A national space agency needs its own small satellite, to photograph its coast and cities and to broadcast by radio. It integrates and launches the satellite itself: one flight unit, with no repair after release. The product is a 3U CubeSat that observes the Earth, with a bench cradle for its integration hall. It must sort and encrypt pictures on board, point itself, and stay fully off until it has left the deployer. The cradle may touch only the rails. Charging, data and arming must be reached from one long side; the agency's test lead ends in a 15-way Micro-D plug. This is a premium product: reliability outweighs cost, but nothing should be spent that only a series could repay.

| Need | Target or limit |
|---|---|
| Volume | 1 a year |
| Deployer (CubeSat standard, 3U) | 100 × 100 mm over the rails, 340.5 mm long; rails 8.5 mm wide, 1 mm edge radius |
| Flight parts past the rails | 6.5 mm sideways at most; none past the rail ends except deployment switches |
| Satellite mass | 4 kg at most |
| With cradle and all that is fitted only on the ground | 6 kg at most |
| Orbit | sun-synchronous, 500 to 525 km |
| Picture | 25 m a pixel or finer |
| Turning | 180° about any axis within 30 s |
| Battery supply | 7.2 V nominal |
| All loads on | 5 W, for 6 h without sun |
| Duty each orbit | camera a tenth, picture transmitter a thirtieth |
| Radio | 435 MHz commands and broadcast; 2.4 GHz pictures |
| Temperature | -20 to 60 °C, vacuum |
| Launch vibration | random, 0.08 g²/Hz |

**Design reasoning**

**What launch and orbit ask**

1. **Launch load: 60 g.** For a part that resonates at 300 Hz with an amplification of 10, √(1.57 × 300 × 10 × 0.08) = 19 g rms, or 58 g at three sigma. The three wheels, about 0.68 kg, then pull with 400 N.

2. **Turning load.** A 3.2 kg box of this size has an inertia of 3.2 × (0.10² + 0.3405²) / 12 = 0.034 kg m² about its short axes. Half a turn in 30 s needs 4π × 0.034 / 30² = 0.5 mN m.

**A body that slides out and still opens**

3. **Two side frames, each with two rails.** Four separate rails would put a joint between every pair of running faces. A one-piece tube would bury the boards. Here each frame is milled from 7075-T6 as one piece, and only the width depends on assembly: 4 + 92 + 4 mm at the brackets and 2.5 + 95 + 2.5 mm at the ribs. Screw heads lie 0.3 mm under the rail faces, so only hard anodising slides along the deployer.

4. **Camera at one end, antennas at the other.** The blades then stay out of the picture. The price is that the 2.4 GHz patch looks away from the Earth while the camera looks down. The satellite must turn over to send pictures, and can't take and send them at once.

**Twenty metres a pixel**

5. **A bought 75 mm f/4 lens over 2.9 µm pixels.** From 525 km a pixel covers 525,000 × 2.9e-6 / 0.075 = 20.3 m. A 50 mm lens would give 30 m and miss the target.

6. **A titanium barrel.** At f/4 the focus may drift 4 × 2.9 = 12 µm either way. Over 40 K the 17.5 mm from lens to sensor grows by under 7 µm in titanium, but by 16 µm in aluminium. A steel shim under the sensor board, chosen on a collimator, sets the focus.

**Turning over in seconds**

7. **Three reaction wheels.** Magnetic coils alone, at 0.2 A m² in a field of 40 µT, give 8 µN m. Half a turn would take nearly 4 minutes, with no torque about the field's own direction. The wheels give 2 mN m each, and half a turn takes 2√(π × 0.034 / 0.002) = 15 s. Two rods and an air coil remain, to unload the wheels.

8. **Wheels nested.** In a row they would take 40 + 50 + 50 = 140 mm of length. On one bracket, at right angles, they take 50 mm.

9. **The motor is inside the rotor.** A slotless stator doesn't cog. At 4,000 rpm, 2 mN m takes 0.33 A: 2.0 V of resistance and 2.5 V of back-EMF, within the 5 V supply. At 6,000 rpm about half the torque is left. Each rotor stores 4.6e-5 × 628 = 29 mN m s, while half a turn at full torque uses about 15. The rest is room for disturbances, bought with mass.

10. **Bearings through launch.** A wave washer preloads two 624 bearings with 15 N, which holds the 137 g rotor to 11 g. Beyond that the shaft moves 0.05 mm and meets a set screw. More preload would cost drag for the whole mission.

**Power, and none of it in the deployer**

11. **Six cells on each of three faces.** In series they give 6 × 2.4 = 14.4 V and about 7 W in full sun. The fourth face carries port and boom. Folding panels would add hinges that can jam; without them I estimate 2.5 W over an orbit against loads of 1.7 W.

12. **Four 18650 cells, two in series by two.** 4 × 3.6 × 3.3 = 47.5 Wh runs 5 W for 9.5 h. Two cells would last 4.8 h and miss the 6 h. An aluminium box spreads the warmth of a 1 W foil heater; in orbit, charging is allowed only from 0 to 45 °C.

13. **Three switches.** Two rail plungers and the safety pin each cut both the battery's line and the panels'. A plunger can go 0.3 mm below the rail's end, so the rail carries the load and the switch doesn't.

**What must unfold**

14. **Blades with a knee.** A quarter wave at 435 MHz is 172 mm, but only 83 mm lies between two rail feet. Two bronze blades, 69 and 62 mm, fold on each other, and a coil at the root tunes their 131 mm. A line holds each pair, and either of two heaters melts it. Film of MoS2 against nickel keeps the hinges from welding in vacuum.

15. **A magnetometer on a boom.** Inside, it would sit among rotor magnets and coils. The boom's tip stands 195 mm from the axis, and a magnet's field falls with the cube of distance. Stowed, boom and hinge stand 6.2 mm over the rails. The line that ties it lies on two 33 ohm heaters in parallel, each of 7.2² / 33 = 1.6 W like the blades', so either melts it alone. In series, one break would leave the boom stowed.

**Boards and leads**

16. **PC/104 boards on 104-pin headers.** Boards in one stack then need no wires between them. The harness runs in notches in the board edges. Each kind of lead has its own number of ways, so a plug can't meet a wrong voltage. Leads of one kind, such as the three wheels', can still be swapped, so each must be marked, and each wheel spun alone as a check before the near frame closes.

**Making one**

- Milled: side frames and ribs in 7075; brackets, wheel frames and bridges, battery box in 6061. Inside corners carry a cutter's radius, and edge threads are drilled in jigs.
- Turned: rotors in 430 stainless, shafts in 303 with ground journals, barrel in titanium grade 2.
- Laser-cut: side, end and deck plates and the cradle plate in 5052; blades in phosphor bronze; ground covers in acrylic.
- Acetal: cradle bars, end stops, boom saddle, plungers. The bars carry the rails alone.
- Etched: circuit boards and solar panels in FR4. Coiled: springs in 301 and 304 stainless.
- Bought: lens, motors, bearings, solar cells, battery cells, switches, sun sensors, line cutters, connectors.

No piece made for it needs a mould or a die, which one unit a year couldn't repay.

**Assembly and service**

1. Build each wheel, measure its gap, fit the preload shim, then set the launch stop.
2. Join wheels, transmitter and processor on one bracket, and the lens on the other.
3. Stack the other five PC/104 boards on four M3 rods; peel the shims to fit.
4. Fit plungers and switches to both frames, and the service board to the near one. Set brackets, stack and ribs into the far frame, lay the harness, close with the near frame. Tighten both with the rails on a surface plate.
5. Fit nose plate and antenna deck; fold and tie the blades.
6. Fit side panel, boom, solar panels and ground covers.

For service, untie the blades, which cover the deck's screws, and take off the panels, nose plate, antenna deck and near frame; the stacks stay in the far one. Screws and plugs are staked with epoxy, which must be broken first. Covers with their standoffs, lens cap and pin come off before flight.

**Check against the brief**

| Target | Verdict |
|---|---|
| One a year | met, no moulds or dies |
| Rails | met as drawn: 100 × 100 × 340.5 mm, 8.5 mm wide, 1 mm radius. At four rib notches in each rail its top or bottom face narrows to 4 mm, over 3 × 6.2 + 7.8 = 26.4 mm or 8% of its length; the CubeSat standard lets a quarter be recessed |
| Past the rails | met: 6.2 mm; hood 1.25 mm and the knees' copper braids 1.05 mm inside the rail ends |
| Satellite 4 kg | met: 3.2 kg budget |
| With cradle 6 kg | met: 5.1 kg |
| 25 m a pixel | met: 20.3 m from 525 km |
| 180° in 30 s | met: 15 s, from wheels at rest; how much stored momentum the 30 s allow must still be worked out |
| 7.2 V | met: two cells in series |
| 5 W for 6 h | 9.5 h by capacity; to be tested cold |
| Duty each orbit | positive by estimate; to be tested |
| Both radio bands | antennas fitted; to be tested |
| Port on one side, Micro-D 15 | met: charging socket, Micro-D with 8 + 7 contacts and safety pin are all on the near face |
| Cradle touches only the rails | met: bars and end stops reach in to 45 mm from the middle, the rails to 41.5 mm |
| Off in the deployer | two rail switches, each enough alone, since the pin is out by then; to be tested |
| Sorts, encrypts, points itself | processor, sensors and wheels fitted; the software isn't in the model yet, and must be written and tested |
| -20 to 60 °C, vacuum | to be tested |
| 0.08 g²/Hz | to be tested |
| Cost | not costed |

Weak spots still open: springs alone hold blades and boom open, and no switch reports that they have opened. A latch and a contact at each hinge would mend both; the agency must be asked whether it wants them before any hinge is made.

design.py (build123d, millimetres) builds the pieces and their assembly, and ends with product, the parts list, where each made piece names the folder of its shop programs. Its other words: bodies: what moves as one, the first standing still; joins: how the copies of a body hold; joints: a tree, each at 0 in the pose drawn; stops: copies that meet at the end of a range; followers: pushed along until they touch; springs: their two ends; cables: drawn only; order: each copy with the way it comes from, and how far; show: about six seconds of the product at work; yearly: how many are made in a year; spec: the ratings, loads, sizes and flows of such a product; turn: leaves its place by turning; drives: what moves each axis; tolerances: datums, sizes and fits that matter, by piece. Part 1 of 4:

FILE: design.py
"""Al-Munther, a 3U Earth-observation CubeSat, stowed and lying in its integration cradle.

x runs from the camera (-x) to the antenna deck (+x); the service port faces -y.
"""
import math

from build123d import *


# ---- Rails: the faces that mate with the deployer (CubeSat Design Specification, 3U)
LENGTH, WIDTH, RAIL, RAIL_EDGE = 340.5, 100, 8.5, 1
HALF, RAIL_IN, RAIL_MID = WIDTH / 2, WIDTH / 2 - RAIL, (WIDTH - RAIL) / 2
NOSE, TAIL = -163, 155  # the frame's end faces, between the feet

# ---- Cradle
CRADLE_L, CRADLE_W, CRADLE_T, CRADLE_X = 510, 210, 4, -3
BAR_L, BAR_X, BAR_IN, BAR_OUT, BAR_SEAT, BAR_LIP, BAR_FLARE, BAR_PLAY = 343, 1, 45, 57, 42, 7, 4, 0.2  # the flare catches what the lower cover's play lets stray
BAR_SCREWS, BAR_SCREW_Y, BAR_THREAD = (-150, 0, 150), (BAR_IN + BAR_OUT) / 2, 13.5
END_STOP_T, END_STOP_H, STUD_ZS, STUD_L, STUD_IN = 10, 53, (12, 27), 45, 12
CRADLE_HOLES = [(244, 95, 5), (222, 91, 7), (230, 79, 7), (193, 86, 4)]  # x, y, diameter, in each quarter
AXIS_Z = CRADLE_T + BAR_SEAT + HALF

# ---- Side frames and ribs
WEB, FLANGE, POST_T, POST_W, PAD_L, PAD_Y = 2.5, 1.5, 4, 7, 6, 35
RIB_T = 6
HEAD_RECESS, RIB_RECESS = 0.3, 0.5  # screw heads and ribs lie so far under the rails, so that only hard anodising meets the deployer
NOSE_RIB, PORT_RIBS = NOSE + RIB_T / 2, (5, 37)
TIE_RIB = PORT_RIBS[0]  # a cell lies over it and leaves no room for a screw, so it stays clear of the panel
CAMERA_POST, WHEEL_POST, STACK_POST, TAIL_RIB = -96, -52, 83, 129
RIBS = (NOSE_RIB, *PORT_RIBS, TAIL_RIB)
POSTS = (CAMERA_POST, WHEEL_POST, *PORT_RIBS, STACK_POST, TAIL_RIB)
TAIL_PAD, TAIL_FOOT, NOSE_FOOT = TAIL - PAD_L / 2, 152, NOSE - 1.7
BRACKET_Y, GUSSET_Y = 22, 30
DOWEL_Y, FRAME_DOWEL_L, DOWEL_PROUD, DOWEL_SLOT = {CAMERA_POST: 29, WHEEL_POST: 36.5}, 8, 3, 3  # pressed into the brackets; a frame slips over each pair by a hole and a slot
FRAME_DOWELS = [(x, s * y) for x, y in DOWEL_Y.items() for s in (-1, 1)]
DOWEL_HOLES, DOWEL_SLOTS = FRAME_DOWELS[::2], FRAME_DOWELS[1::2]
END_SCREWS = [(a * 45.5, b * 24.5) for a in (-1, 1) for b in (-1, 1)]
PANEL_Y, PORT_SCREW_Y, PANEL_END_Y = 31, 38, 18

# ---- Skin
PANEL_W, SHEET, BOARD_T, FOOT_NOTCH = 82, 1.5, 1.6, 39.8
SIDE_SCREWS = [(x, s * y) for x, y in ((NOSE_RIB, PANEL_Y), *((x, PORT_SCREW_Y) for x in PORT_RIBS), (TAIL_PAD, PANEL_Y)) for s in (-1, 1)]
SOLAR_SCREWS = [(x, s * y) for x, y in ((NOSE_RIB, PANEL_END_Y), (WHEEL_POST, PANEL_Y), (PORT_RIBS[1], PANEL_Y), (TAIL_RIB, PANEL_END_Y)) for s in (-1, 1)]  # these alone hold a panel in flight
COVER_SCREWS = [(x, s * PANEL_Y) for x in (NOSE_RIB, TAIL_RIB) for s in (-1, 1)]
COVER_W, COVER_T, COVER_HOLE, STANDOFF = 82, 2, 3.2, 6  # the wide holes let the acrylic grow
CELL_L, CELL_W, CELL_T, CELL_CROP, CELL_FIRST, CELL_PITCH, CELL_COUNT, CELL_TABS = 40, 80, 0.3, 13.5, -139.5, 44, 6, (-18, 0, 18)
TAB_T, TAB_LOOP, TAB_LOOP_R, TAB_FOOT = 0.1, 1, 0.6, (1.8, 3.2)
CELL_XS = [CELL_FIRST + k * CELL_PITCH for k in range(CELL_COUNT)]
SOLAR_FACES = (1, 2, 3)  # top and far; the third lies underneath
PORT, KNIFE_WINDOW = (21, 20.5, 25, 35), (23, -27, 18, 12)  # x, y, width, height
SIDE_SENSOR, NOSE_SENSOR, NOSE_SENSOR_SCREW = (-59, 0), (34, 27), 6.5

# ---- Stack boards (PC/104, with the CubeSat Kit header)
PC104_W, PC104_H, PC104_HOLE = 90.17, 95.89, 3.2
RODS = [(-40.005, 42.865), (40.005, 42.865), (-36.195, -42.865), (37.465, -42.865)]
HEADER_AT, HEADER_PITCH, HEADER_COLUMNS, HEADER_ROWS, HEADER_DRILL = (0.635, -41.2), 2.54, 26, 4, 1
NOTCH_X, NOTCH_Y = 40.1, (-29, 30)  # the harness runs in a notch in both edges
SHIM_GAP, TOP_GAP, GAP, TALL_GAP, PIN_GAP = 3, 5, 15, 25, 4
ROD_L = 105
BRACKET_T = 6
WHEEL_FACE, CAMERA_FACE = WHEEL_POST + BRACKET_T / 2, CAMERA_POST + BRACKET_T / 2
STACK = {"transmitter": WHEEL_FACE - BRACKET_T - SHIM_GAP}  # x of each board's underside; the parts face the camera
STACK["payload"] = STACK["transmitter"] - BOARD_T - GAP
STACK["attitude"] = PORT_RIBS[1] + RIB_T / 2 + TOP_GAP + BOARD_T
STACK["computer"] = STACK["attitude"] + GAP + BOARD_T
STACK["battery"] = STACK["computer"] + TALL_GAP + BOARD_T
STACK["power"] = STACK["battery"] + GAP + BOARD_T
STACK["radio"] = STACK["power"] + GAP + BOARD_T
SHIELD_AT, SHIELD_L, SHIELD_W, SHIELD_H, SHIELD_WALL, SHIELD_SCREW = (-2, 6), 54, 50, 7, 1.5, (24, 22)
MODULE_AT, MODULE_W, MODULE_H = (25, 25.5), 25.4, 3.3
SPREADER_AT, SPREADER_W, SPREADER_SCREW, THERMAL_PAD, PAD_SQUEEZED = (27, 27), 16, 4.5, 2, 1.5
SPREADER_H = STACK["payload"] - BOARD_T - MODULE_H - PAD_SQUEEZED - CAMERA_FACE

# ---- Reaction wheels
WHEEL_W, WHEEL_H, WHEEL_POST_W, WHEEL_SCREW, WHEEL_PILOT = 50, 40, 8, 21, 52
WHEEL_BASE, WHEEL_BOARD_Z, WHEEL_BOARD_W, WHEEL_BOARD_SCREW, WHEEL_WELL = 3, 6, 48, 14.5, 35
WHEEL_SIDE_HOLES, WHEEL_END_HOLE, WHEEL_OFFSET = (12, 26), 19, 20.5
TOWER_D, TOWER_H = 16, 21  # the lower bearing is in the tower before the magnet reaches the stator
STATOR_D, STATOR_Z, STATOR_H, AIR_WINDING_D, END_TURN = 29, 12, 6, 32, 1.5  # a plain ring with the winding in the air gap: nothing cogs
PHASE_R, PHASE_ANGLES, PHASE_PIN, PHASE_HOLE = 11, (60, 180, 300), 0.6, 0.7  # three pins stand the stator on its board, and clock it to the Hall latches
BEARING_BORE, BEARING_D, BEARING_W, BEARING_SPLIT, BEARING_RELIEF, PRELOAD, WAVE_T, WAVE_FREE = 4, 13, 5, 6.9, 10, 0.8, 0.2, 1.1  # 624
LOWER_BEARING_Z, UPPER_BEARING_Z = 12, 31.4
# The bearings may be 0.24 narrower in all, and three machined lengths 0.06 off. So each wheel's gap is measured, and filled with 0.15 to 0.5 of shim in steps of 0.05: 15 N within 1.3
PRELOAD_SHIM, PRELOAD_SHIM_BORE = 0.2, 7  # DIN 988, 7 x 13
SHIM_SEAT = UPPER_BEARING_Z + BEARING_W + PRELOAD + PRELOAD_SHIM
BRIDGE_T, BRIDGE_STEP, BRIDGE_ARM, BRIDGE_HUB = 3, 1.5, 7.4, 20
LAUNCH_STOP, LAUNCH_GAP = 3, 0.05  # the preload holds the rotor to 11 g; beyond that the shaft meets a set screw, run down on it and backed off a tenth of a turn
ROTOR_D, ROTOR_Z, ROTOR_BORE, ROTOR_FLOOR, ROTOR_TOP, ROTOR_FLAT, HUB_D, HUB_TOP = 46, 10, 34, 26.5, 29.8, 32, 14, 30.6
MAGNET_SEAT, MAGNET_BORE, MAGNET_H, MAGNET_TOP = 38, 33, 7, 18.5
SHAFT_SEAT, SHAFT_D, SHAFT_COLLAR, SHAFT_PRESS, JOURNAL_PRESS = 6, 5.4, 8, 0.02, 0.005

# ---- Camera: 75 mm over pixels of 2.9 um is 20 m a pixel from 515 km
LENS_D, LENS_L, LENS_CLEAR, ELEMENT_D, ELEMENT_T, ELEMENT_SAG, FRONT_ELEMENT = 29, 52, 19, 20, 2, 1, 44
MOUNT_D, MOUNT_PITCH, MOUNT_L, MOUNT_RELIEF = 25.4, 0.794, 4, (12.9, 14.5)  # C-mount, 1-32 UN
BARREL_D, BARREL_L, BARREL_PILOT, BARREL_FLANGE, BARREL_FLANGE_T, BARREL_PCD = 31.5, 19, 32, 50, 8, 42
FILTER_D, FILTER_T, FILTER_Z, SENSOR_WELL = 22, 1, 10, 19
HOOD_L, HOOD_BORE, HOOD_LIP, HOOD_THREAD, HOOD_PITCH, HOOD_SPIGOT, HOOD_RELIEF = 13, 23.5, 21.5, 27, 0.75, 4, 1.2  # the lens's filter thread, M27 x 0.75
HOOD_Z = BARREL_L + LENS_L
CAP_Z = HOOD_Z + HOOD_L
SENSOR_W, SENSOR_SCREW, FOCUS_SHIM, DOWEL_ANGLE, CAMERA_BRACKET_H = 34, 13.5, 0.5, 202.5, 72  # the shim's thickness is chosen on a collimator
SENSOR_FLEX, PAYLOAD_FLEX, FLEX_LOOP = 15.5, 40, 47  # the mouths of the flat cable's sockets and its bend: both face the open top
BARREL_X = CAMERA_FACE + BARREL_FLANGE_T
CAP_D, CAP_H, CAP_T = 34.5, 5.8, 1.5
O_RING_BORE, O_RING_CORD, CAP_GROOVE_D, CAP_GROOVE = 31, 1, 33.2, (-3.2, -1.8)  # squeezed 15 % on the hood

# ---- Magnetorquers and battery
CORE_D, CORE_L, WINDING_D, CLAMP_W, CLAMP_T, CLAMP_H, CLAMP_SCREW = 5, 62, 9, 13, 5, 11, 4.5
TORQUE_RODS = [(6, 32.5, 0), (-33, -1, 90)]  # middle and direction, on the attitude board
COIL_AT, COIL_L, COIL_W, COIL_H, COIL_BUILD, FORMER_WALL, FORMER_FLANGE = (5, -2), 62, 54, 6.5, 5, 6, 1.5
COIL_SCREWS = [(s * (COIL_L / 2 - COIL_BUILD - FORMER_WALL / 2), 0) for s in (-1, 1)] + [(0, s * (COIL_W / 2 - COIL_BUILD - FORMER_WALL / 2)) for s in (-1, 1)]
COIL_PADS, COIL_OHMS, ROD_LEAD = [(COIL_AT[0] + s * 4, COIL_AT[1] - COIL_W / 2 - 2) for s in (-1, 1)], 125, 20
BATTERY_D, BATTERY_L, BATTERY_PITCH, BATTERY_Y, BATTERY_Z = 18.4, 65, 19.6, 5.5, 11  # 18650
BATTERY_ROW = [k * BATTERY_PITCH for k in (-1.5, -0.5, 0.5, 1.5)]
BOX_L, BOX_W, BOX_SCREW, BATTERY_BAY, STRAP_T, STRAP_L, STRAP_W, STRAP_LEG = 56, 81.6, (24, 38.3), 18.7, 0.5, 27, 7, 4
HEATER_T, HEATER_OHMS, HEATER_PADS = 0.2, 25, [(BOX_L / 2 + 4, BATTERY_Y + s * 3) for s in (-1, 1)]
STRAPS = [(a * (BATTERY_L + STRAP_T) / 2, BATTERY_Y + b * BATTERY_PITCH) for a in (-1, 1) for b in (-1, 1)]
BOX_SCREWS = [(a * BOX_SCREW[0], BATTERY_Y + b * BOX_SCREW[1]) for a in (-1, 1) for b in (-1, 1)]  # near the rods, so that the cells don't flex the board

# ---- Deployment switches
PLUNGER_Y, PLUNGER_Z, PLUNGER_STROKE, PLUNGER_BORE, PLUNGER_DEPTH = -44.8, -4.75, 3, 4.1, 15
PLUNGER_TRAVEL = PLUNGER_STROKE + 0.3  # it can go under the rail's end, which alone takes the load
PLUNGER_HEAD, PLUNGER_HEAD_L, PLUNGER_STEM, PLUNGER_TAIL, PLUNGER_TAIL_L = 4, 7, 2.6, 2, 2
DRILL_POINT, SPRING_D = 0.3, 3.6  # the point's length over its diameter
PLUNGER_STOP, SPRING_SEAT = (PLUNGER_DEPTH + DRILL_POINT * (PLUNGER_BORE - d) for d in (PLUNGER_STEM, SPRING_D))
PLUNGER_SPRING = dict(wire=0.3, outer=SPRING_D, active_coils=10, free_length=15, fitted_length=SPRING_SEAT + PLUNGER_STROKE - PLUNGER_HEAD_L)
SWITCH_L, SWITCH_H, SWITCH_T, SWITCH_BELOW, SWITCH_PITCH, TERMINAL_PITCH, TERMINAL_L = 12.8, 6.5, 5.8, 1.5, 6.5, 5.08, 3.5
BUTTON_X, BUTTON_D, BUTTON_FREE, BUTTON_STROKE, BUTTON_GAP, COLLAR_D, COLLAR_H = 4, 2, 9.2, 3.3, 0.4, 3.6, 0.7
# A switch opens 0.8 +- 0.3 into its button's stroke, and its screws and the lengths add 0.3 either way. So it opens after 0.6 to 1.8 of the plunger's 3,
# and a plunger at its stop leaves it 0.1 to 0.7 of stroke
SWITCH_AT = (TAIL_FOOT - PLUNGER_TAIL_L - BUTTON_GAP - BUTTON_FREE, PLUNGER_Y + BUTTON_X)

# ---- Service port
SERVICE_X, SERVICE_W, SERVICE_H = sum(PORT_RIBS) / 2, 39, 74
SERVICE_Z = -POST_T - BOARD_T
SAFETY_AT, SAFETY_D, SAFETY_L, SAFETY_FOOT, SAFETY_NECK, SAFETY_KNOB, SAFETY_HEAD_L, SAFETY_EYE = (20, 31), 3, 11.5, 5, 3.6, 6, 10.2, 1.5
GUIDE_PLATE, GUIDE_L, GUIDE_Y, GUIDE_HEAD, GUIDE_H, GUIDE_SCREW = 4, 15, (-4, 12), 7, 20, 4.9
SAFETY_PRESSES = 2.4  # the pin's tip presses its switch 1.6 past the point where it opens, and 0.9 short of its end
GUIDE_SWITCH = SAFETY_L - BOARD_T - SAFETY_PRESSES + BUTTON_FREE
DETENT_D, DETENT_L, DETENT_BALL, DETENT_STROKE, DETENT_NOSE, DETENT_GROOVE = 4, 9, 2.5, 0.8, 1.7, (2.3, 1.5)  # 6 N on the groove's edges holds the pin with 8 N
DETENT_SEATED = SAFETY_D / 2 + math.sqrt(DETENT_BALL ** 2 - DETENT_GROOVE[1] ** 2) / 2  # the ball's centre from the pin's axis
DETENT_PRESSED = DETENT_SEATED - DETENT_NOSE - DETENT_BALL / 2 + DETENT_STROKE
DATA_PLUG, JACKPOSTS = (SERVICE_X, 10, 23.75, 7.8), 18.16  # x, y, width, height: Micro-D 15, MIL-DTL-83513
DATA_FLANGE, DATA_SHELL, DATA_PITCH, DATA_ROW = 3, 4.95, 1.27, 0.55
DATA_PINS = [((k - (count - 1) / 2) * DATA_PITCH, y) for count, y in ((8, DATA_ROW), (7, -DATA_ROW)) for k in range(count)]
CHARGE_PLUG, CHARGE_H, CHARGE_PITCH, CHARGE_FIXING = (SERVICE_X, 23, 22, 6), 5.2, 3, 17
CHARGE_PINS = [((k - 1.5) * CHARGE_PITCH, 0) for k in range(4)]
# Both sockets have legs through the board, and two screws from behind that take the plug's pull
DATA_LEG, DATA_DRILL, CHARGE_LEG, CHARGE_DRILL, SOCKET_THREAD = 0.4, 0.6, 0.9, 1.1, 4.2
DATA_SCREWS, CHARGE_SCREWS = ([(s * span / 2, 0) for s in (-1, 1)] for span in (JACKPOSTS, CHARGE_FIXING))

# ---- Magnetometer boom
BOOM_X, BOOM_Z, BOOM_SWING, BOOM_D, BOOM_WALL = 146, 4, 90, 3, 0.5
PROBE_FROM, PROBE_TO, PROBE_D = 5, 39, 3.6
BLOCK_FROM, BLOCK_TO, BLOCK_W, PROUD, BLOCK_SCREW_Y = 138, 156, 30, 4.7, 9.5  # 6.2 over the rails, of the 6.5 that the deployer leaves
KNUCKLE_L, KNUCKLE_W, KNUCKLE_T, KNUCKLE_GAP, KNUCKLE_SOCKET, KNUCKLE_WIRE = 13, 14, 4.4, 7.4, 5.5, -6.3
BOOM_SPRING = dict(wire=0.5, radius=1.5, turns=12, pitch=0.51, leg=6, preload=45)
TIE_AT, KNIFE_EYE = (27, 0), (-4.1, 3.4)  # the tie line is knotted behind an eyelet in the side panel, and to the cutter's leaf spring
SENSOR_WAY, BUSH_D, BOOM_WAY = (SIDE_SENSOR[0], -6), 3, (9, 3.6)  # through the side panel; the slot under the knuckle passes the boom's plug
REST_OUTLINE = [(14, 4), (8, 5.5), (1, 12), (1, 32), (-15, 32), (-15, 13), (-18, 10)]
REST_SCREWS = [(x, s * 28) for x in (-11.5, -2.5) for s in (-1, 1)]
REST_EAR, REST_EAR_Y, REST_STEP, REST_STEP_X = 2.5, 23, 3.5, -7

# ---- Antenna deck
ROOT_AT, INNER_L, OUTER_L, BLADE_W, BLADE_T, BLADE_HUB, BLADE_LOBE = (-35, 43.5), 69, 62, 3, 0.8, 3.6, 5  # 131 clears the rails' feet, and a coil at each root tunes it to 435 MHz
ROOT_SWING, KNEE_SWING, STOP_R, STOP_D = 90, 180, 5.2, 2.6
STOP_PLATE_D, STOP_PLATE_T, STOP_FOOT_D = 6.6, 1.3, 3.6
PIVOT_D, MANDREL_D, MANDREL_H, END_PLAY, HOOK_R, HOOK_HOLE = 3, 4.6, 3.8, 0.05, 4.55, 1
SPRING_R, HOOK_BEND, HOOKS = 2.9, 0.6, (2.3, 1)
KNEE_REST_D, KNEE_REST_PEG, KNEE_REST_PEG_L = 4, 2, 1.4
BLADE_SPRING = dict(wire=0.4, turns=5, pitch=0.41, swing=ROOT_SWING, preload=45, hand=1)  # 6.6 to 2.2 N mm
KNEE_SPRING = dict(wire=0.3, turns=6, pitch=0.31, swing=KNEE_SWING, preload=80, hand=-1)  # 3.3 to 1.0 N mm
STOP_LEAD = math.degrees(math.asin((BLADE_W + STOP_D) / 2 / STOP_R))  # a blade's edge meets the stop so far ahead
PATCH_W, PATCH_T, PATCH_SCREW, DECK_WINDOW = 50, 3.2, 21, 33
CUTTER_AT, CUTTER_W, CUTTER_L, CUTTER_CHEEK, CUTTER_HEATERS, CUTTER_EYES, CUTTER_OHMS = (51, -5), 8, 14, 1.5, (0, -3), (5, -6.2), 33
TAIL_SENSOR, SENSOR_HOLE = (DECK_WINDOW, 0), 4  # this sun sensor looks up while the camera looks down
ANTENNA_X = TAIL + SHEET  # the stowed knees end 1.35 short of the rails' ends

# ---- Harness sockets on each board: the kind of lead, x, y, the way the mouth faces, and whether it is underneath
LANE = 42.7
WAYS, SOCKET_PITCH = {"Switch": 2, "Sensor": 4, "Panel": 5, "Wheel": 6, "Antenna": 7, "Payload": 8, "Service": 9}, 1.25  # a plug fits only sockets with its own voltages
SOCKETS = {
    "payload": {"link": ("Payload", 31, 2, 0, False)},
    "attitude": {"roll": ("Wheel", -10, -21, 180, False), "pitch": ("Wheel", 20, -20.5, 180, False), "yaw": ("Wheel", -10, 9.8, 180, False),
                 "boom": ("Sensor", 31, -11, 0, False), "side sun": ("Sensor", 31, 7, 0, False), "nose sun": ("Sensor", 31, 19.5, 0, False)},
    "computer": {"link": ("Payload", 31, 8.5, 0, False), "service": ("Service", 31, -17, 0, False)},
    "power": {"top": ("Panel", -31, 10, 180, False), "far": ("Panel", -31, -5, 180, False), "bottom": ("Panel", -31, -20, 180, False), "far switch": ("Switch", -31, 25, 180, False),
              "near switch": ("Switch", 31, -18, 0, False), "pin": ("Switch", 31, 0, 0, False), "antenna": ("Antenna", 31, 22, 0, False)},
    "wheel": {"bus": ("Wheel", 0, 19, 90, False)},
    "solar": {"lead": ("Panel", 141, 0, 90, True)},
    "service": {"link": ("Service", 0, -5, 270, True)},
    "antenna": {"lead": ("Antenna", -3, DECK_WINDOW, 180, True), "tail sun": ("Sensor", 5, DECK_WINDOW, 0, True), "boom": ("Sensor", -DECK_WINDOW, 5, 90, True),
                "sensors": ("Sensor", -DECK_WINDOW, -5, 270, True)},
}
COAX = {"transmitter": (32, 13.5, 0, False), "radio": (-32, -26, 180, False), "antenna": (-4, -DECK_WINDOW, 0, True)}
SOCKET_MOUTH, SOCKET_MID = 4.6, 1.7

PITCH = {1.6: 0.35, 2: 0.4, 2.5: 0.45, 3: 0.5, 4: 0.7}  # ISO metric coarse
CLEAR = {2: 2.2, 2.5: 2.7, 3: 3.2, 4: 4.5}
NUTS = {2: (4, 1.6), 2.5: (5, 2), 3: (5.5, 2.4), 4: (7, 3.2)}  # ISO 4032: across flats, height
DOWEL_D, DOWEL_HOLE = 2, 2.05  # a slip fit; the camera's and the boom's pins are set in retaining compound
SUNK_HEAD = 2.24  # ISO 10642: the head's diameter over the thread's
UP, DOWN = (Align.CENTER, Align.CENTER, Align.MIN), (Align.CENTER, Align.CENTER, Align.MAX)
FLIP = Rot(0, 180, 0)


# ================================================================ places

def side(k):
    """A long face in the rail plane, z outward: 0 near, 1 top, 2 far, 3 bottom."""
    return Pos(0, 0, AXIS_Z) * Rot(90 - 90 * k, 0, 0) * Pos(0, 0, HALF)


def fore(x):
    """A section of the body, z toward the camera."""
    return Plane((x, 0, AXIS_Z), x_dir=(0, -1, 0), z_dir=(-1, 0, 0)).location


def aft(x):
    """A section of the body, z toward the antennas."""
    return Plane((x, 0, AXIS_Z), x_dir=(0, 1, 0), z_dir=(1, 0, 0)).location


def polar(radius, angle):
    return radius * math.cos(math.radians(angle)), radius * math.sin(math.radians(angle))


def corners(x, y=None):
    return [(a * x, b * (x if y is None else y)) for a in (-1, 1) for b in (-1, 1)]


def shifted(points, by):
    return [(x + by[0], y + by[1]) for x, y in points]


def on_board(x, y, way, under):
    """A connector's place on its board; its own mouth faces -y."""
    return Pos(x, y, 0 if under else BOARD_T) * Rot(0, 0, way + 90) * (FLIP if under else Pos())


WHEEL_MID_X = WHEEL_FACE + WHEEL_W / 2
WHEEL_IN = WHEEL_OFFSET + WHEEL_W / 2 - WHEEL_H
WHEELS = {
    "roll": Plane((WHEEL_FACE, WHEEL_OFFSET, AXIS_Z - WHEEL_OFFSET), x_dir=(0, 0, -1), z_dir=(1, 0, 0)).location,
    "pitch": Plane((WHEEL_MID_X, -WHEEL_IN, AXIS_Z - WHEEL_OFFSET), x_dir=(0, 0, -1), z_dir=(0, -1, 0)).location,
    "yaw": Plane((WHEEL_MID_X, WHEEL_OFFSET, AXIS_Z + WHEEL_IN), x_dir=(0, -1, 0), z_dir=(0, 0, 1)).location,
}
WHEEL_MOUNTS = (shifted(corners(WHEEL_SCREW), (-WHEEL_OFFSET, -WHEEL_OFFSET))
                + [(WHEEL_IN + z, s * WHEEL_SCREW - WHEEL_OFFSET) for z in WHEEL_SIDE_HOLES for s in (-1, 1)]
                + [(s * WHEEL_SCREW - WHEEL_OFFSET, WHEEL_IN + z) for z in WHEEL_SIDE_HOLES for s in (-1, 1)])
WHEEL_BOARD = Pos(0, 0, WHEEL_BOARD_Z + BOARD_T) * FLIP
FRAMES = (side(0), side(2))
BAR_ENDS = [Pos(BAR_X - BAR_L / 2, s * BAR_SCREW_Y, CRADLE_T) for s in (1, -1)]
STUDS = [end * Pos(0, 0, z) * Rot(0, -90, 0) for end in BAR_ENDS for z in STUD_ZS]
SERVICE = side(0) * Pos(SERVICE_X, 0, SERVICE_Z)
GUIDE = side(0) * Pos(*SAFETY_AT, SERVICE_Z)
SWITCH_ON_FRAME = Pos(*SWITCH_AT, -WEB - SWITCH_T) * Rot(0, 0, -90)
SWITCH_ON_GUIDE = Plane((SWITCH_T / 2, BUTTON_X, -GUIDE_SWITCH), x_dir=(0, -1, 0), z_dir=(-1, 0, 0)).location
SWITCHES, SWITCHES_PRESSED = [f * SWITCH_ON_FRAME for f in FRAMES] + [GUIDE * SWITCH_ON_GUIDE], (0, 0, SAFETY_PRESSES)
BUTTON = Pos(BUTTON_X, SWITCH_H - SWITCH_BELOW, SWITCH_T / 2) * Rot(-90, 0, 0)  # on a switch's top, z outward
DETENT = GUIDE * Pos(0, DETENT_NOSE, -GUIDE_HEAD / 2) * Rot(90, 0, 0)
PLUNGERS = [f * Pos(TAIL_FOOT, PLUNGER_Y, PLUNGER_Z) * Rot(0, 90, 0) for f in FRAMES]
BOOM = side(0) * Pos(BOOM_X, 0, BOOM_Z)
ROOTS = [aft(ANTENNA_X + BOARD_T) * Rot(0, 0, 90 * k) * Pos(*ROOT_AT, 0) for k in range(4)]
BLADE_Z = MANDREL_H + END_PLAY
KNEES = [r * Pos(INNER_L, 0, BLADE_Z + BLADE_T) * Rot(0, 0, 180) for r in ROOTS]
ROOT_STOP, KNEE_STOP = ROOT_SWING + STOP_LEAD, -KNEE_SWING - STOP_LEAD  # a knee turns against its root, so that it opens outward
STOPS = [h * Rot(0, 0, angle) for some, angle in ((ROOTS, ROOT_STOP), (KNEES, KNEE_STOP)) for h in some]
CUTTERS = [r * Pos(*CUTTER_AT, 0) for r in ROOTS]
SUN_SENSORS = [fore(NOSE - SHEET) * Pos(*NOSE_SENSOR, 0), aft(ANTENNA_X + BOARD_T) * Pos(*TAIL_SENSOR, 0)]
SUN_SCREWS = [(0, s * NOSE_SENSOR_SCREW) for s in (-1, 1)]
RODS_ON_BOARD = [Pos(x, y, BOARD_T) * Rot(0, 0, a) for x, y, a in TORQUE_RODS]
CLAMPS = [r * Pos(s * (CORE_L - CLAMP_T) / 2, 0, 0) for r in RODS_ON_BOARD for s in (-1, 1)]
ROD_PADS = [[tuple((r * Pos(s * ROD_LEAD, 0, 0)).position)[:2] for s in (-1, 1)] for r in RODS_ON_BOARD]
CLAMP_SCREWS = [tuple((c * Pos(0, s * CLAMP_SCREW, 0)).position)[:2] for c in CLAMPS for s in (-1, 1)]
BARREL_SCREWS = [polar(BARREL_PCD / 2, 90 * k) for k in range(4)]
DOWEL_AT = polar(BARREL_PCD / 2, DOWEL_ANGLE)
SPREADER_SCREWS = [(s * SPREADER_SCREW, -s * SPREADER_SCREW) for s in (-1, 1)]
BOARDS = {**{name: [fore(x)] for name, x in STACK.items()}, "wheel": [w * WHEEL_BOARD for w in WHEELS.values()],
          "solar": [side(k) for k in SOLAR_FACES], "service": [SERVICE], "antenna": [aft(ANTENNA_X)]}
SOCKET_PLACES = {(board, name, k): place * on_board(*at) for board, some in SOCKETS.items() for k, place in enumerate(BOARDS[board]) for name, (_, *at) in some.items()}
SOCKETS_OF = {kind: [(board, name, k) for board, name, k in SOCKET_PLACES if SOCKETS[board][name][0] == kind] for kind in WAYS}
COAX_PLACES = {board: BOARDS[board][0] * on_board(*at) for board, at in COAX.items()}


# ================================================================ features

def spots(points, z=0, plane=Plane.XY):
    return [plane.location * Pos(x, y, z) for x, y in points]


def hole(places, d, depth):
    """The cutter for plain holes that go in along -z of each place."""
    return [p * Solid.make_cylinder(d / 2, depth, Plane.XY.offset(-depth)) for p in places]


def tapped(places, d, depth):
    """The cutter for blind threads, with the core hole three pitches deeper."""
    return hole(places, d, depth) + hole(places, d - PITCH[d], depth + 3 * PITCH[d])


def chamfered(places, d, depth, lead_in=0.3):
    """The cutter for holes with a chamfer at the mouth."""
    return hole(places, d, depth) + [p * Solid.make_cone(d / 2, d / 2 + lead_in, lead_in, Plane.XY.offset(-lead_in)) for p in places]


def sunk(places, d, depth, recess=0):
    """The cutter for countersunk clearance holes."""
    return chamfered(places, CLEAR[d], depth, (SUNK_HEAD * d - CLEAR[d]) / 2 + recess)


def turned(outline):
    """A round piece about z from its half section (radius, z)."""
    with BuildPart() as piece:
        with BuildSketch(Plane.XZ):
            Polygon(*outline, align=None)
        revolve(axis=Axis.Z)
    return piece.part


def ring(bore, outside, height):
    return turned([(bore / 2, 0), (outside / 2, 0), (outside / 2, height), (bore / 2, height)])


def rounded(sketch, inside, outside):
    """The outline with the radius that a cutter leaves in its inside corners, and its outside corners broken."""
    face = sketch.faces()[0]
    hollow = [v for v in face.outer_wire().vertices() if sum(face.is_inside((v.X + dx, v.Y + dy, v.Z)) for dx, dy in (polar(0.1, 7 + 15 * k) for k in range(24))) > 13]
    sharp = [v for v in face.outer_wire().vertices() if sum(face.is_inside((v.X + dx, v.Y + dy, v.Z)) for dx, dy in (polar(0.1, 7 + 15 * k) for k in range(24))) < 11]
    for radius, some in ((inside, hollow), (outside, sharp)):
        if radius and some:
            face = face.fillet_2d(radius, [v for v in face.vertices() if any(v.distance_to(w) < 1e-6 for w in some)])
    return face


# ================================================================ cradle

def make_cradle_plate():
    with BuildPart() as plate:
        with BuildSketch():
            RectangleRounded(CRADLE_L, CRADLE_W, 3)
            for x, y, d in CRADLE_HOLES:
                with Locations(*corners(x, y)):
                    Circle(d / 2, mode=Mode.SUBTRACT)
        extrude(amount=CRADLE_T)
        add(sunk([Pos(BAR_X - CRADLE_X + x, s * BAR_SCREW_Y, 0) * FLIP for x in BAR_SCREWS for s in (-1, 1)], 4, CRADLE_T), mode=Mode.SUBTRACT)
    return plate.part


def make_cradle_bar():
    """A rebate for a rail, with a flared lip; both ends are tapped, so that one piece serves either side."""
    lip, top = HALF + BAR_PLAY, BAR_SEAT + BAR_LIP
    with BuildPart() as bar:
        with BuildSketch(Plane.YZ):
            Polygon((BAR_IN, 0), (BAR_OUT, 0), (BAR_OUT, top), (lip + BAR_FLARE, top), (lip, top - BAR_FLARE), (lip, BAR_SEAT), (BAR_IN, BAR_SEAT), align=None)
        extrude(amount=BAR_L / 2, both=True)
        add(tapped([Pos(x, BAR_SCREW_Y, 0) * FLIP for x in BAR_SCREWS], 4, BAR_THREAD), mode=Mode.SUBTRACT)
        add(tapped([Pos(s * BAR_L / 2, BAR_SCREW_Y, z) * Rot(0, s * 90, 0) for s in (-1, 1) for z in STUD_ZS], 4, BAR_THREAD), mode=Mode.SUBTRACT)
    return bar.part


def make_end_stop():
    """Stands on a bar's end, in front of a rail's foot."""
    with BuildPart() as stop:
        with BuildSketch(Plane.YZ):
            Rectangle(BAR_OUT - BAR_IN, END_STOP_H, align=(Align.CENTER, Align.MIN))
            fillet(vertices().group_by(Axis.Y)[-1], 2)
            with Locations(*[(0, z) for z in STUD_ZS]):
                Circle(CLEAR[4] / 2, mode=Mode.SUBTRACT)
        extrude(amount=-END_STOP_T)
    return stop.part


# ================================================================ structure

def make_side_frame():
    """Two rails of angle section, joined by posts; z = 0 is the outer face."""
    edges = [NOSE + PAD_L, *(x + s * POST_W / 2 for x in POSTS for s in (-1, 1)), TAIL - PAD_L]
    both = lambda xs, y: [(x, s * y) for x in xs for s in (-1, 1)]
    with BuildPart() as frame:
        Box(LENGTH, WIDTH, RAIL, align=DOWN)
        fillet(frame.edges().filter_by(Axis.X).group_by(Axis.Z)[-1], RAIL_EDGE)
        with BuildSketch():  # the ends step back between the feet, and a window lies between each two posts
            with Locations((NOSE - 10, 0), (TAIL + 10, 0)):
                RectangleRounded(20, 2 * RAIL_IN, 1.5)
            for a, b in zip(edges[::2], edges[1::2]):
                with Locations(((a + b) / 2, 0)):
                    RectangleRounded(b - a, 2 * (GUSSET_Y if b == edges[-1] else RAIL_IN), 4)
        extrude(amount=-RAIL, mode=Mode.SUBTRACT)
        with BuildSketch(Plane.XY.offset(-WEB)):  # hollowed to the web, round posts and end pads
            with Locations(((NOSE_FOOT + TAIL_FOOT) / 2, 0)):
                RectangleRounded(TAIL_FOOT - NOSE_FOOT, WIDTH - 2 * FLANGE, 1.6)
            Rectangle(LENGTH, 2 * RAIL_IN)
            with Locations((NOSE + PAD_L / 2, 0), (TAIL_PAD, 0)):
                Rectangle(PAD_L, 2 * PAD_Y, mode=Mode.SUBTRACT)
        extrude(amount=-RAIL, mode=Mode.SUBTRACT)
        with Locations(*[(x, 0, 0) for x in POSTS]):
            Box(POST_W, 2 * RAIL_IN, POST_T, align=DOWN)
        with BuildSketch(Plane.XY.offset(-POST_T)):  # notches in the flanges key the ribs
            with Locations(*[(x, 0) for x in RIBS[1:]]):
                Rectangle(RIB_T + 0.2, WIDTH)
            with Locations(((NOSE_FOOT + NOSE + RIB_T + 0.1) / 2, 0)):
                Rectangle(NOSE + RIB_T + 0.1 - NOSE_FOOT, WIDTH)
            Rectangle(LENGTH, 2 * PAD_Y, mode=Mode.SUBTRACT)
        extrude(amount=-RAIL, mode=Mode.SUBTRACT)
        add(sunk(spots(both(RIBS, RAIL_MID) + both((CAMERA_POST, WHEEL_POST), BRACKET_Y)), 2.5, POST_T, HEAD_RECESS), mode=Mode.SUBTRACT)
        add(hole(spots(DOWEL_HOLES), DOWEL_HOLE, POST_T), mode=Mode.SUBTRACT)
        with BuildSketch():
            with Locations(*DOWEL_SLOTS):
                SlotOverall(DOWEL_SLOT, DOWEL_HOLE, rotation=90)
        extrude(amount=-POST_T, mode=Mode.SUBTRACT)
        threads = sorted({*SIDE_SCREWS, *SOLAR_SCREWS, *COVER_SCREWS, *both(PORT_RIBS, BRACKET_Y), *both([TAIL_PAD], BLOCK_SCREW_Y)})
        add(hole(spots(threads), 2.5, RAIL), mode=Mode.SUBTRACT)
        add(hole(spots(shifted(both([0], SWITCH_PITCH / 2), SWITCH_AT)), 1.6, WEB), mode=Mode.SUBTRACT)
        ends = [Pos(x, y, a - HALF) * Rot(0, way * 90, 0) for x, way in ((NOSE, -1), (TAIL, 1)) for a, y in END_SCREWS if a > 0]
        add(hole(ends, 2.5, PAD_L), mode=Mode.SUBTRACT)
        foot = [Pos(LENGTH / 2, PLUNGER_Y, PLUNGER_Z) * Rot(0, 90, 0)]
        add(chamfered(foot, PLUNGER_BORE, PLUNGER_DEPTH) + hole(foot, PLUNGER_TAIL + 0.2, LENGTH / 2 - TAIL_FOOT), mode=Mode.SUBTRACT)
        with Locations(foot[0] * Pos(0, 0, -PLUNGER_DEPTH)):
            Cone(0, PLUNGER_BORE / 2, DRILL_POINT * PLUNGER_BORE, align=DOWN, mode=Mode.SUBTRACT)
    return frame.part


def cross_rib(seat=()):
    """Spans the two side frames; seat: the corners of the land on which a panel lies."""
    reach = HALF - WEB
    half = [(22, 45), (28, 39.4), (43.6, 39.4), (45.7, 42.2), (reach, 42.2), (reach, 48.3), (45.8, 48.3), (44.6, HALF - RIB_RECESS), *seat]
    with BuildPart() as rib:
        with BuildSketch():
            Polygon(*half, *[(-x, y) for x, y in half[::-1]], align=None)
            fillet([v for v in vertices() if (abs(round(v.X, 1)), round(v.Y, 1)) in (half[0], half[3], half[6], *seat[:1])], 2)
        extrude(amount=RIB_T / 2, both=True)
        add(tapped([Pos(s * reach, RAIL_MID, 0) * Rot(0, s * 90, 0) for s in (-1, 1)], 2.5, 4.5), mode=Mode.SUBTRACT)
    return rib.part


def make_rib():
    """Carries a panel; its slots take either pair of PC/104 rods."""
    rod_x, rod_y = RODS[1]
    with BuildPart() as rib:
        add(cross_rib([(RAIL_IN - 0.5, HALF - RIB_RECESS), (RAIL_IN - 2, HALF)]))
        with BuildSketch():
            with Locations(*[(s * (rod_x - RODS[2][0]) / 2, rod_y) for s in (-1, 1)]):
                SlotCenterToCenter(rod_x + RODS[2][0], PC104_HOLE)
        extrude(amount=RIB_T / 2, both=True, mode=Mode.SUBTRACT)
        add(hole([Pos(s * y, HALF, 0) * Rot(-90, 0, 0) for y in (PANEL_END_Y, PANEL_Y) for s in (-1, 1)], 2.5, 11), mode=Mode.SUBTRACT)
    return rib.part


def make_tie_rib():
    """Lies 0.5 under the panel, which swings 0.2 there at launch."""
    return cross_rib()


def long_sheet(width, thickness, screws, d=CLEAR[2.5]):
    with BuildPart() as sheet:
        with BuildSketch():
            with Locations(((NOSE + TAIL) / 2, 0)):
                RectangleRounded(TAIL - NOSE, width, 1)
            with Locations(*screws):
                Circle(d / 2, mode=Mode.SUBTRACT)
        extrude(amount=thickness)
    return sheet.part


def make_side_panel():
    with BuildPart() as panel:
        add(long_sheet(PANEL_W, SHEET, SIDE_SCREWS + [(TAIL_PAD, s * BLOCK_SCREW_Y) for s in (-1, 1)]))
        with BuildSketch():
            for x, y, w, h in (PORT, KNIFE_WINDOW):
                with Locations((x, y)):
                    RectangleRounded(w, h, 1)
            with Locations(SENSOR_WAY, TIE_AT):
                Circle(BUSH_D / 2)
            with Locations((BOOM_X + KNUCKLE_WIRE, 0)):
                SlotOverall(*BOOM_WAY, rotation=90)
            with Locations(*REST_SCREWS):
                Circle(CLEAR[2] / 2)
        extrude(amount=SHEET, mode=Mode.SUBTRACT)
    return panel.part


def end_outline(notch):
    """The body's section, clear of the four feet."""
    with BuildSketch() as outline:
        Rectangle(WIDTH, 2 * notch)
        Rectangle(2 * notch, WIDTH)
    return rounded(outline.sketch, 1, 1)


def make_end_plate():
    with BuildPart() as plate:
        with BuildSketch():
            add(end_outline(FOOT_NOTCH))
            Circle(BARREL_D / 2 + 0.4, mode=Mode.SUBTRACT)
            with Locations(*END_SCREWS):
                Circle(CLEAR[2.5] / 2, mode=Mode.SUBTRACT)
            with Locations(*shifted(SUN_SCREWS, NOSE_SENSOR)):
                Circle(CLEAR[2] / 2, mode=Mode.SUBTRACT)
            with Locations(NOSE_SENSOR):
                Circle(SENSOR_HOLE / 2, mode=Mode.SUBTRACT)
        extrude(amount=SHEET)
    return plate.part


def make_deck_plate():
    with BuildPart() as plate:
        with BuildSketch():
            add(end_outline(FOOT_NOTCH))
            with PolarLocations(0, 4):  # relief behind each antenna's solder joints
                with Locations((ROOT_AT[0] - 3, HALF)):
                    RectangleRounded(19, 2 * (HALF - FOOT_NOTCH) + 1, 1, mode=Mode.SUBTRACT)
            with PolarLocations(DECK_WINDOW, 4):
                RectangleRounded(17, 34, 3, mode=Mode.SUBTRACT)
            Circle(6, mode=Mode.SUBTRACT)
            with Locations(*END_SCREWS, *corners(PATCH_SCREW)):
                Circle(CLEAR[2.5] / 2, mode=Mode.SUBTRACT)
        extrude(amount=SHEET)
    return plate.part


def make_ground_cover():
    """Shields the cells on the ground. It comes off with its standoffs, which have threads of their own, before the satellite is loaded."""
    return long_sheet(COVER_W, COVER_T, COVER_SCREWS, COVER_HOLE)


def make_solar_panel():
    return long_sheet(PANEL_W, BOARD_T, SOLAR_SCREWS + COVER_SCREWS)


def make_solar_cell():
    y = CELL_W / 2
    with BuildPart() as cell:
        with BuildSketch():
            Polygon((0, CELL_CROP - y), (CELL_CROP, -y), (CELL_L, -y), (CELL_L, y), (CELL_CROP, y), (0, y - CELL_CROP), align=None)
        extrude(amount=CELL_T)
    return cell.part


def make_cell_tab():
    """Three fingers, each with a loop that takes up the 0.03 by which the panel outgrows the cell."""
    width, rise = CELL_TABS[-1] - CELL_TABS[0] + 6, CELL_T - TAB_T
    with BuildPart() as tab:
        with BuildSketch(Plane.XZ):
            with Locations((TAB_LOOP, rise)):
                Circle(TAB_LOOP_R + TAB_T / 2)
                Circle(TAB_LOOP_R - TAB_T / 2, mode=Mode.SUBTRACT)
                Rectangle(2 * TAB_LOOP, 2 * TAB_LOOP, align=(Align.CENTER, Align.MAX), mode=Mode.SUBTRACT)
            leg = TAB_LOOP + TAB_LOOP_R - TAB_T / 2
            for x, z, length, height in ((0, rise, TAB_LOOP - TAB_LOOP_R, TAB_T), (leg, 0, TAB_T, rise), (leg, 0, TAB_FOOT[1] - leg, TAB_T)):
                with Locations((x, z)):
                    Rectangle(length, height, align=(Align.MIN, Align.MIN))
        extrude(amount=width / 2, both=True)
        with Locations(*[(0.3, (a + b) / 2, 0) for a, b in zip(CELL_TABS, CELL_TABS[1:])]):
            Box(4, CELL_TABS[1] - CELL_TABS[0] - 6, 2, align=(Align.MIN, Align.CENTER, Align.CENTER), mode=Mode.SUBTRACT)
    return tab.part


# ================================================================ reaction wheel

def cross(arm, hub):
    """Two diagonal arms and a hub, as base and bridge have them."""
    with BuildSketch() as outline:
        for angle in (45, -45):
            Rectangle(2 * math.sqrt(2) * WHEEL_SCREW, arm, rotation=angle)
        Circle(hub / 2)
    return outline.sketch


def wheel_posts():
    with BuildSketch() as posts:
        with Locations(*corners(WHEEL_SCREW)):
            Rectangle(WHEEL_POST_W, WHEEL_POST_W)
        RectangleRounded(WHEEL_W, WHEEL_W, WHEEL_POST_W / 2, mode=Mode.INTERSECT)
    return posts.sketch


def make_wheel_frame():
    top = WHEEL_H - BRIDGE_T
    with BuildPart() as frame:
        with BuildSketch():
            add(cross(WHEEL_POST_W * math.sqrt(2), BEARING_D))
            fillet([v for v in vertices() if math.hypot(v.X, v.Y) < WHEEL_SCREW], 5.5)
            add(wheel_posts())
        extrude(amount=WHEEL_BOARD_Z)
        with Locations((0, 0, WHEEL_BASE)):  # room for the drive board's parts
            Cylinder(WHEEL_WELL / 2, WHEEL_BOARD_Z, align=UP, mode=Mode.SUBTRACT)
        with BuildSketch(Plane.XY.offset(WHEEL_BOARD_Z)):
            add(wheel_posts())
            Circle(WHEEL_PILOT / 2, mode=Mode.SUBTRACT)
        extrude(amount=top - WHEEL_BOARD_Z)
        Cylinder(TOWER_D / 2 - 0.03, TOWER_H, align=UP)
        mouth = spots([(0, 0)], TOWER_H)
        add(chamfered(mouth, BEARING_D, TOWER_H - LOWER_BEARING_Z) + hole(mouth, BEARING_RELIEF, TOWER_H), mode=Mode.SUBTRACT)
        add(hole(spots(corners(WHEEL_BOARD_SCREW), WHEEL_BOARD_Z), 2, WHEEL_BOARD_Z), mode=Mode.SUBTRACT)
        add(tapped(spots(corners(WHEEL_SCREW), top), 2.5, 6), mode=Mode.SUBTRACT)
        add(tapped([p * FLIP for p in spots(corners(WHEEL_SCREW))], 2.5, 5), mode=Mode.SUBTRACT)
        sides = [Pos(x, math.copysign(WHEEL_W / 2, y), z) * Rot(math.copysign(90, -y), 0, 0) for x, y in corners(WHEEL_SCREW) for z in WHEEL_SIDE_HOLES]
        ends = [Pos(math.copysign(WHEEL_W / 2, x), y, WHEEL_END_HOLE) * Rot(0, math.copysign(90, x), 0) for x, y in corners(WHEEL_SCREW)]
        add(hole(sides + ends, 2.5, WHEEL_POST_W), mode=Mode.SUBTRACT)
    return frame.part


def make_wheel_bridge():
    seat = WHEEL_H - BRIDGE_T
    with BuildPart() as bridge:
        with BuildSketch(Plane.XY.offset(seat - BRIDGE_STEP)):
            add(cross(BRIDGE_ARM, BRIDGE_HUB))
            fillet([v for v in vertices() if math.hypot(v.X, v.Y) < WHEEL_SCREW], 4.5)
            with Locations(*corners(WHEEL_SCREW)):
                Circle(BRIDGE_ARM / 2)
        extrude(amount=BRIDGE_T + BRIDGE_STEP)
        with BuildSketch(Plane.XY.offset(seat)):  # the pilot, which centres it between the posts
            Rectangle(2 * WHEEL_W, 2 * WHEEL_W)
            Circle(WHEEL_PILOT / 2 - 0.02, mode=Mode.SUBTRACT)
        extrude(amount=-BRIDGE_STEP, mode=Mode.SUBTRACT)
        with Locations((0, 0, UPPER_BEARING_Z)):
            Cylinder(TOWER_D / 2, seat - UPPER_BEARING_Z, align=UP)
        mouth = [Pos(0, 0, UPPER_BEARING_Z) * FLIP]
        add(chamfered(mouth, BEARING_D, SHIM_SEAT - UPPER_BEARING_Z) + hole(mouth, LAUNCH_STOP, WHEEL_H), mode=Mode.SUBTRACT)
        add(sunk(spots(corners(WHEEL_SCREW), WHEEL_H), 2.5, BRIDGE_T + BRIDGE_STEP), mode=Mode.SUBTRACT)
    return bridge.part


ROTOR_INSIDE = [(MAGNET_SEAT / 2 + 0.4, ROTOR_Z), (MAGNET_SEAT / 2, ROTOR_Z + 0.4), (MAGNET_SEAT / 2, MAGNET_TOP), (ROTOR_BORE / 2, MAGNET_TOP), (ROTOR_BORE / 2, ROTOR_FLOOR),
                (SHAFT_SEAT / 2 + 0.3, ROTOR_FLOOR), (SHAFT_SEAT / 2, ROTOR_FLOOR + 0.3)]
ROTOR_OUTSIDE = [(HUB_D / 2, HUB_TOP), (HUB_D / 2, ROTOR_TOP), (ROTOR_FLAT / 2, ROTOR_TOP), (ROTOR_D / 2, ROTOR_FLOOR + 0.5), (ROTOR_D / 2, ROTOR_Z + 0.4), (ROTOR_D / 2 - 0.4, ROTOR_Z)]


def make_rotor():
    """Flywheel and back iron in one: with the magnet ring 4.6e-5 kg m2, or 29 mN m s at 6,000 rpm."""
    # With shaft and magnet in, it is balanced to G 2.5 by dimples at both ends of the rim, which are not drawn
    return turned([*ROTOR_INSIDE, (SHAFT_SEAT / 2, HUB_TOP), *ROTOR_OUTSIDE])


JOURNAL_R, PRESS_R = (BEARING_BORE + JOURNAL_PRESS) / 2, (SHAFT_SEAT + SHAFT_PRESS) / 2
SHAFT_TOP, SHAFT_SHOULDER = WHEEL_H - LAUNCH_STOP - LAUNCH_GAP, LOWER_BEARING_Z + BEARING_W
SHAFT_OUTSIDE = [(JOURNAL_R - 0.3, SHAFT_TOP), (JOURNAL_R, SHAFT_TOP - 0.3), (JOURNAL_R, UPPER_BEARING_Z), (SHAFT_D / 2, UPPER_BEARING_Z),
                 (SHAFT_D / 2, HUB_TOP + 0.3), (PRESS_R, HUB_TOP - 0.3), (PRESS_R, ROTOR_FLOOR), (SHAFT_COLLAR / 2, ROTOR_FLOOR), (SHAFT_COLLAR / 2, ROTOR_FLOOR - 1.5),
                 (SHAFT_D / 2, ROTOR_FLOOR - 1.5), (SHAFT_D / 2, SHAFT_SHOULDER), (JOURNAL_R, SHAFT_SHOULDER), (JOURNAL_R, LOWER_BEARING_Z + 0.3), (JOURNAL_R - 0.3, LOWER_BEARING_Z)]


def make_rotor_shaft():
    return turned([(0, SHAFT_OUTSIDE[0][1]), *SHAFT_OUTSIDE, (0, SHAFT_OUTSIDE[-1][1])])


def make_stator():
    return ring(TOWER_D, STATOR_D, STATOR_H)

def make_stator_winding():
    """A resin-bound sleeve of 37 turns a phase, its end turns folded over the stator; z = 0 is the stator's underside."""
    iron, outside, board = STATOR_D / 2, AIR_WINDING_D / 2, WHEEL_BOARD_Z + BOARD_T - STATOR_Z
    with BuildPart() as winding:
        add(turned([(PHASE_R - 1.5, 0), (PHASE_R - 1.5, -END_TURN), (outside - 0.5, -END_TURN), (outside, 0.5 - END_TURN), (outside, STATOR_H + END_TURN - 0.5),
                    (outside - 0.5, STATOR_H + END_TURN), (PHASE_R, STATOR_H + END_TURN), (PHASE_R, STATOR_H), (iron, STATOR_H), (iron, 0)]))
        with Locations(*[(*polar(PHASE_R, a), board) for a in PHASE_ANGLES]):
            Cylinder(PHASE_HOLE, -board - END_TURN, align=UP)
            Cylinder(PHASE_PIN / 2, BOARD_T + 1, align=DOWN)
    return winding.part


def make_magnet_ring():
    return ring(MAGNET_BORE, MAGNET_SEAT - 0.04, MAGNET_H)


def make_bearing_inner():
    return ring(BEARING_BORE, BEARING_SPLIT, BEARING_W)


def make_bearing_outer():
    split, rim = BEARING_SPLIT / 2 + 0.05, BEARING_RELIEF / 2
    return turned([(split, 0.3), (rim, 0.3), (rim, 0), (BEARING_D / 2, 0), (BEARING_D / 2, BEARING_W), (rim, BEARING_W), (rim, BEARING_W - 0.3), (split, BEARING_W - 0.3)])


def make_wave_washer():
    """Drawn at its free height; shim and bearing press it to the height of the gap."""
    wave = (WAVE_FREE - WAVE_T) / 2
    rims = [Edge.make_spline([(*polar(d / 2, a), wave + wave * math.cos(math.radians(3 * a))) for a in range(0, 360, 10)], periodic=True) for d in (BEARING_RELIEF, BEARING_D - 0.4)]
    with BuildPart() as washer:
        extrude(Face.make_surface_from_curves(*rims), amount=WAVE_T, dir=(0, 0, 1))
    return washer.part


def make_preload_shim():
    return ring(PRELOAD_SHIM_BORE, BEARING_D - 0.1, PRELOAD_SHIM)


def make_wheel_board():
    notch = WHEEL_SCREW - WHEEL_POST_W / 2 - 0.4
    with BuildPart() as board:
        with BuildSketch(mode=Mode.PRIVATE) as outline:
            Rectangle(WHEEL_BOARD_W, 2 * notch)
            Rectangle(2 * notch, WHEEL_BOARD_W)
            Rectangle(WHEEL_PILOT - 1, WHEEL_PILOT / 2, rotation=45)
            Rectangle(WHEEL_PILOT - 1, WHEEL_PILOT / 2, rotation=-45)
            with Locations(*corners(WHEEL_SCREW)):
                Rectangle(WHEEL_POST_W + 0.8, WHEEL_POST_W + 0.8, mode=Mode.SUBTRACT)
            Rectangle(WHEEL_BOARD_W, WHEEL_BOARD_W, mode=Mode.INTERSECT)
        with BuildSketch():
            add(rounded(outline.sketch, 1, 1))
            Circle(TOWER_D / 2 + 0.3, mode=Mode.SUBTRACT)
            with Locations(*[polar(PHASE_R, 180 - a) for a in PHASE_ANGLES]):
                Circle(PHASE_HOLE / 2, mode=Mode.SUBTRACT)
            with Locations(*corners(WHEEL_BOARD_SCREW)):
                Circle(CLEAR[2] / 2, mode=Mode.SUBTRACT)
        extrude(amount=BOARD_T)
    return board.part


def edge_holes(post):
    """The threads and dowel holes by which a bracket is fixed between the side frames."""
    edge = lambda y: [Pos(a, b, BRACKET_T / 2) * Rot(0, math.copysign(90, a), 0) for a, b in corners(HALF - POST_T, y)]
    return tapped(edge(BRACKET_Y), 2.5, 5) + hole(edge(DOWEL_Y[post]), DOWEL_D, 6)


def make_wheel_bracket():
    reach, shoulder = HALF - POST_T, HALF - FLANGE - 0.3
    quarter = [(reach, shoulder - 2), (reach - 2, shoulder), (RAIL_IN - 0.3, shoulder), (RAIL_IN - 2.1, HALF)]
    half = [(x, -y) for x, y in quarter[::-1]] + quarter
    with BuildPart() as bracket:
        with BuildSketch():
            Polygon(*half, *[(-x, -y) for x, y in half], align=None)
            fillet([v for v in vertices() if abs(abs(v.X) - quarter[2][0]) < 1e-6], 3)
            with Locations(*corners(WHEEL_OFFSET + 1)):
                RectangleRounded(28, 28, 5, mode=Mode.SUBTRACT)
            with Locations((reach, 10.8)):  # the harness passes here
                RectangleRounded(13, 12, 3.5, mode=Mode.SUBTRACT)
        extrude(amount=BRACKET_T)
        add(sunk(spots(WHEEL_MOUNTS, BRACKET_T), 2.5, BRACKET_T), mode=Mode.SUBTRACT)
        add(hole(spots(RODS, BRACKET_T), 3, BRACKET_T), mode=Mode.SUBTRACT)
        add(edge_holes(WHEEL_POST), mode=Mode.SUBTRACT)
        add(tapped([Pos(a, b, BRACKET_T / 2) * Rot(math.copysign(90, -b), 0, 0) for a, b in corners(PANEL_Y, HALF)], 2.5, 4.2), mode=Mode.SUBTRACT)
    return bracket.part


# ================================================================ camera

def make_camera_bracket():
    reach = HALF - POST_T
    with BuildPart() as bracket:
        with BuildSketch():
            RectangleRounded(2 * reach, CAMERA_BRACKET_H, 4)
            with Locations((-34, 0), (34, 0)):
                RectangleRounded(14, 30, 5, mode=Mode.SUBTRACT)
        extrude(amount=BRACKET_T)
        add(hole(spots([(0, 0)], BRACKET_T), BARREL_PILOT, BRACKET_T), mode=Mode.SUBTRACT)
        add(hole(spots(BARREL_SCREWS + shifted(SPREADER_SCREWS, SPREADER_AT), BRACKET_T), CLEAR[2.5], BRACKET_T), mode=Mode.SUBTRACT)
        add(hole(spots([DOWEL_AT], BRACKET_T), DOWEL_HOLE, BRACKET_T), mode=Mode.SUBTRACT)
        add(edge_holes(CAMERA_POST), mode=Mode.SUBTRACT)
    return bracket.part


PILOT_R = BARREL_PILOT / 2 - 0.02
BARREL_OUTSIDE = [(BARREL_D / 2 - 0.4, BARREL_L), (BARREL_D / 2, BARREL_L - 0.4), (BARREL_D / 2, BARREL_FLANGE_T + BRACKET_T + 1), (PILOT_R, BARREL_FLANGE_T + BRACKET_T),
                  (PILOT_R, BARREL_FLANGE_T), (BARREL_FLANGE / 2, BARREL_FLANGE_T), (BARREL_FLANGE / 2, 0)]
BARREL_INSIDE = [(MOUNT_D / 2, BARREL_L), (MOUNT_D / 2, MOUNT_RELIEF[1]), (MOUNT_D / 2 + 0.1, MOUNT_RELIEF[1]), (MOUNT_D / 2 + 0.1, MOUNT_RELIEF[0]), (FILTER_D / 2 + 0.05, MOUNT_RELIEF[0]),
                 (FILTER_D / 2 + 0.05, FILTER_Z), (SENSOR_WELL / 2, FILTER_Z), (SENSOR_WELL / 2, 0)]


def make_lens_barrel():
    """Holds the lens 17.5 from the sensor. In titanium that grows 0.007 over 40 K, and f/4 leaves 0.012 of focus either way."""
    with BuildPart() as barrel:
        add(turned(BARREL_OUTSIDE + BARREL_INSIDE[::-1]))
        add(hole(spots(BARREL_SCREWS, BARREL_FLANGE_T), 2.5, BARREL_FLANGE_T), mode=Mode.SUBTRACT)
        add(hole(spots([DOWEL_AT], BARREL_FLANGE_T), DOWEL_D + 0.1, BARREL_FLANGE_T), mode=Mode.SUBTRACT)
        add(tapped([p * FLIP for p in spots(corners(SENSOR_SCREW))], 2, 4), mode=Mode.SUBTRACT)
    return barrel.part


def make_lens():
    """The tube of the bought lens, with the rings that retain its glass; z = 0 is its shoulder."""
    seat, rim = LENS_L - HOOD_SPIGOT - 0.5, ELEMENT_T + 0.1
    with BuildPart() as tube:
        add(turned([(LENS_CLEAR / 2, -MOUNT_L), (MOUNT_D / 2 - 0.4, -MOUNT_L), (MOUNT_D / 2, 0.4 - MOUNT_L), (MOUNT_D / 2, 0), (LENS_D / 2, 0), (LENS_D / 2, LENS_L),
                    (HOOD_THREAD / 2, LENS_L), (HOOD_THREAD / 2, seat), (LENS_CLEAR / 2, seat)]))
        with Locations((0, 0, FRONT_ELEMENT), (0, 0, -rim)):
            Cylinder(ELEMENT_D / 2, rim, align=UP, mode=Mode.SUBTRACT)
    return tube.part


def make_lens_element():
    """The first and the last of its six elements are drawn"""
    with BuildPart() as glass:
        with BuildSketch(Plane.XZ):
            with BuildLine():
                Polyline((0, ELEMENT_T + ELEMENT_SAG), (0, 0), (ELEMENT_D / 2, 0), (ELEMENT_D / 2, ELEMENT_T))
                TangentArc((0, ELEMENT_T + ELEMENT_SAG), (ELEMENT_D / 2, ELEMENT_T), tangent=(1, 0))
            make_face()
        revolve(axis=Axis.Z)
    return glass.part


def make_infrared_filter():
    with BuildPart() as glass:
        Cylinder(FILTER_D / 2, FILTER_T, align=UP)
    return glass.part


HOOD_OUTSIDE = [(HOOD_THREAD / 2 - 0.4, -HOOD_SPIGOT), (HOOD_THREAD / 2, 0.4 - HOOD_SPIGOT), (HOOD_THREAD / 2, 0), (BARREL_D / 2, 0), (BARREL_D / 2, HOOD_L - 0.4), (BARREL_D / 2 - 0.4, HOOD_L)]
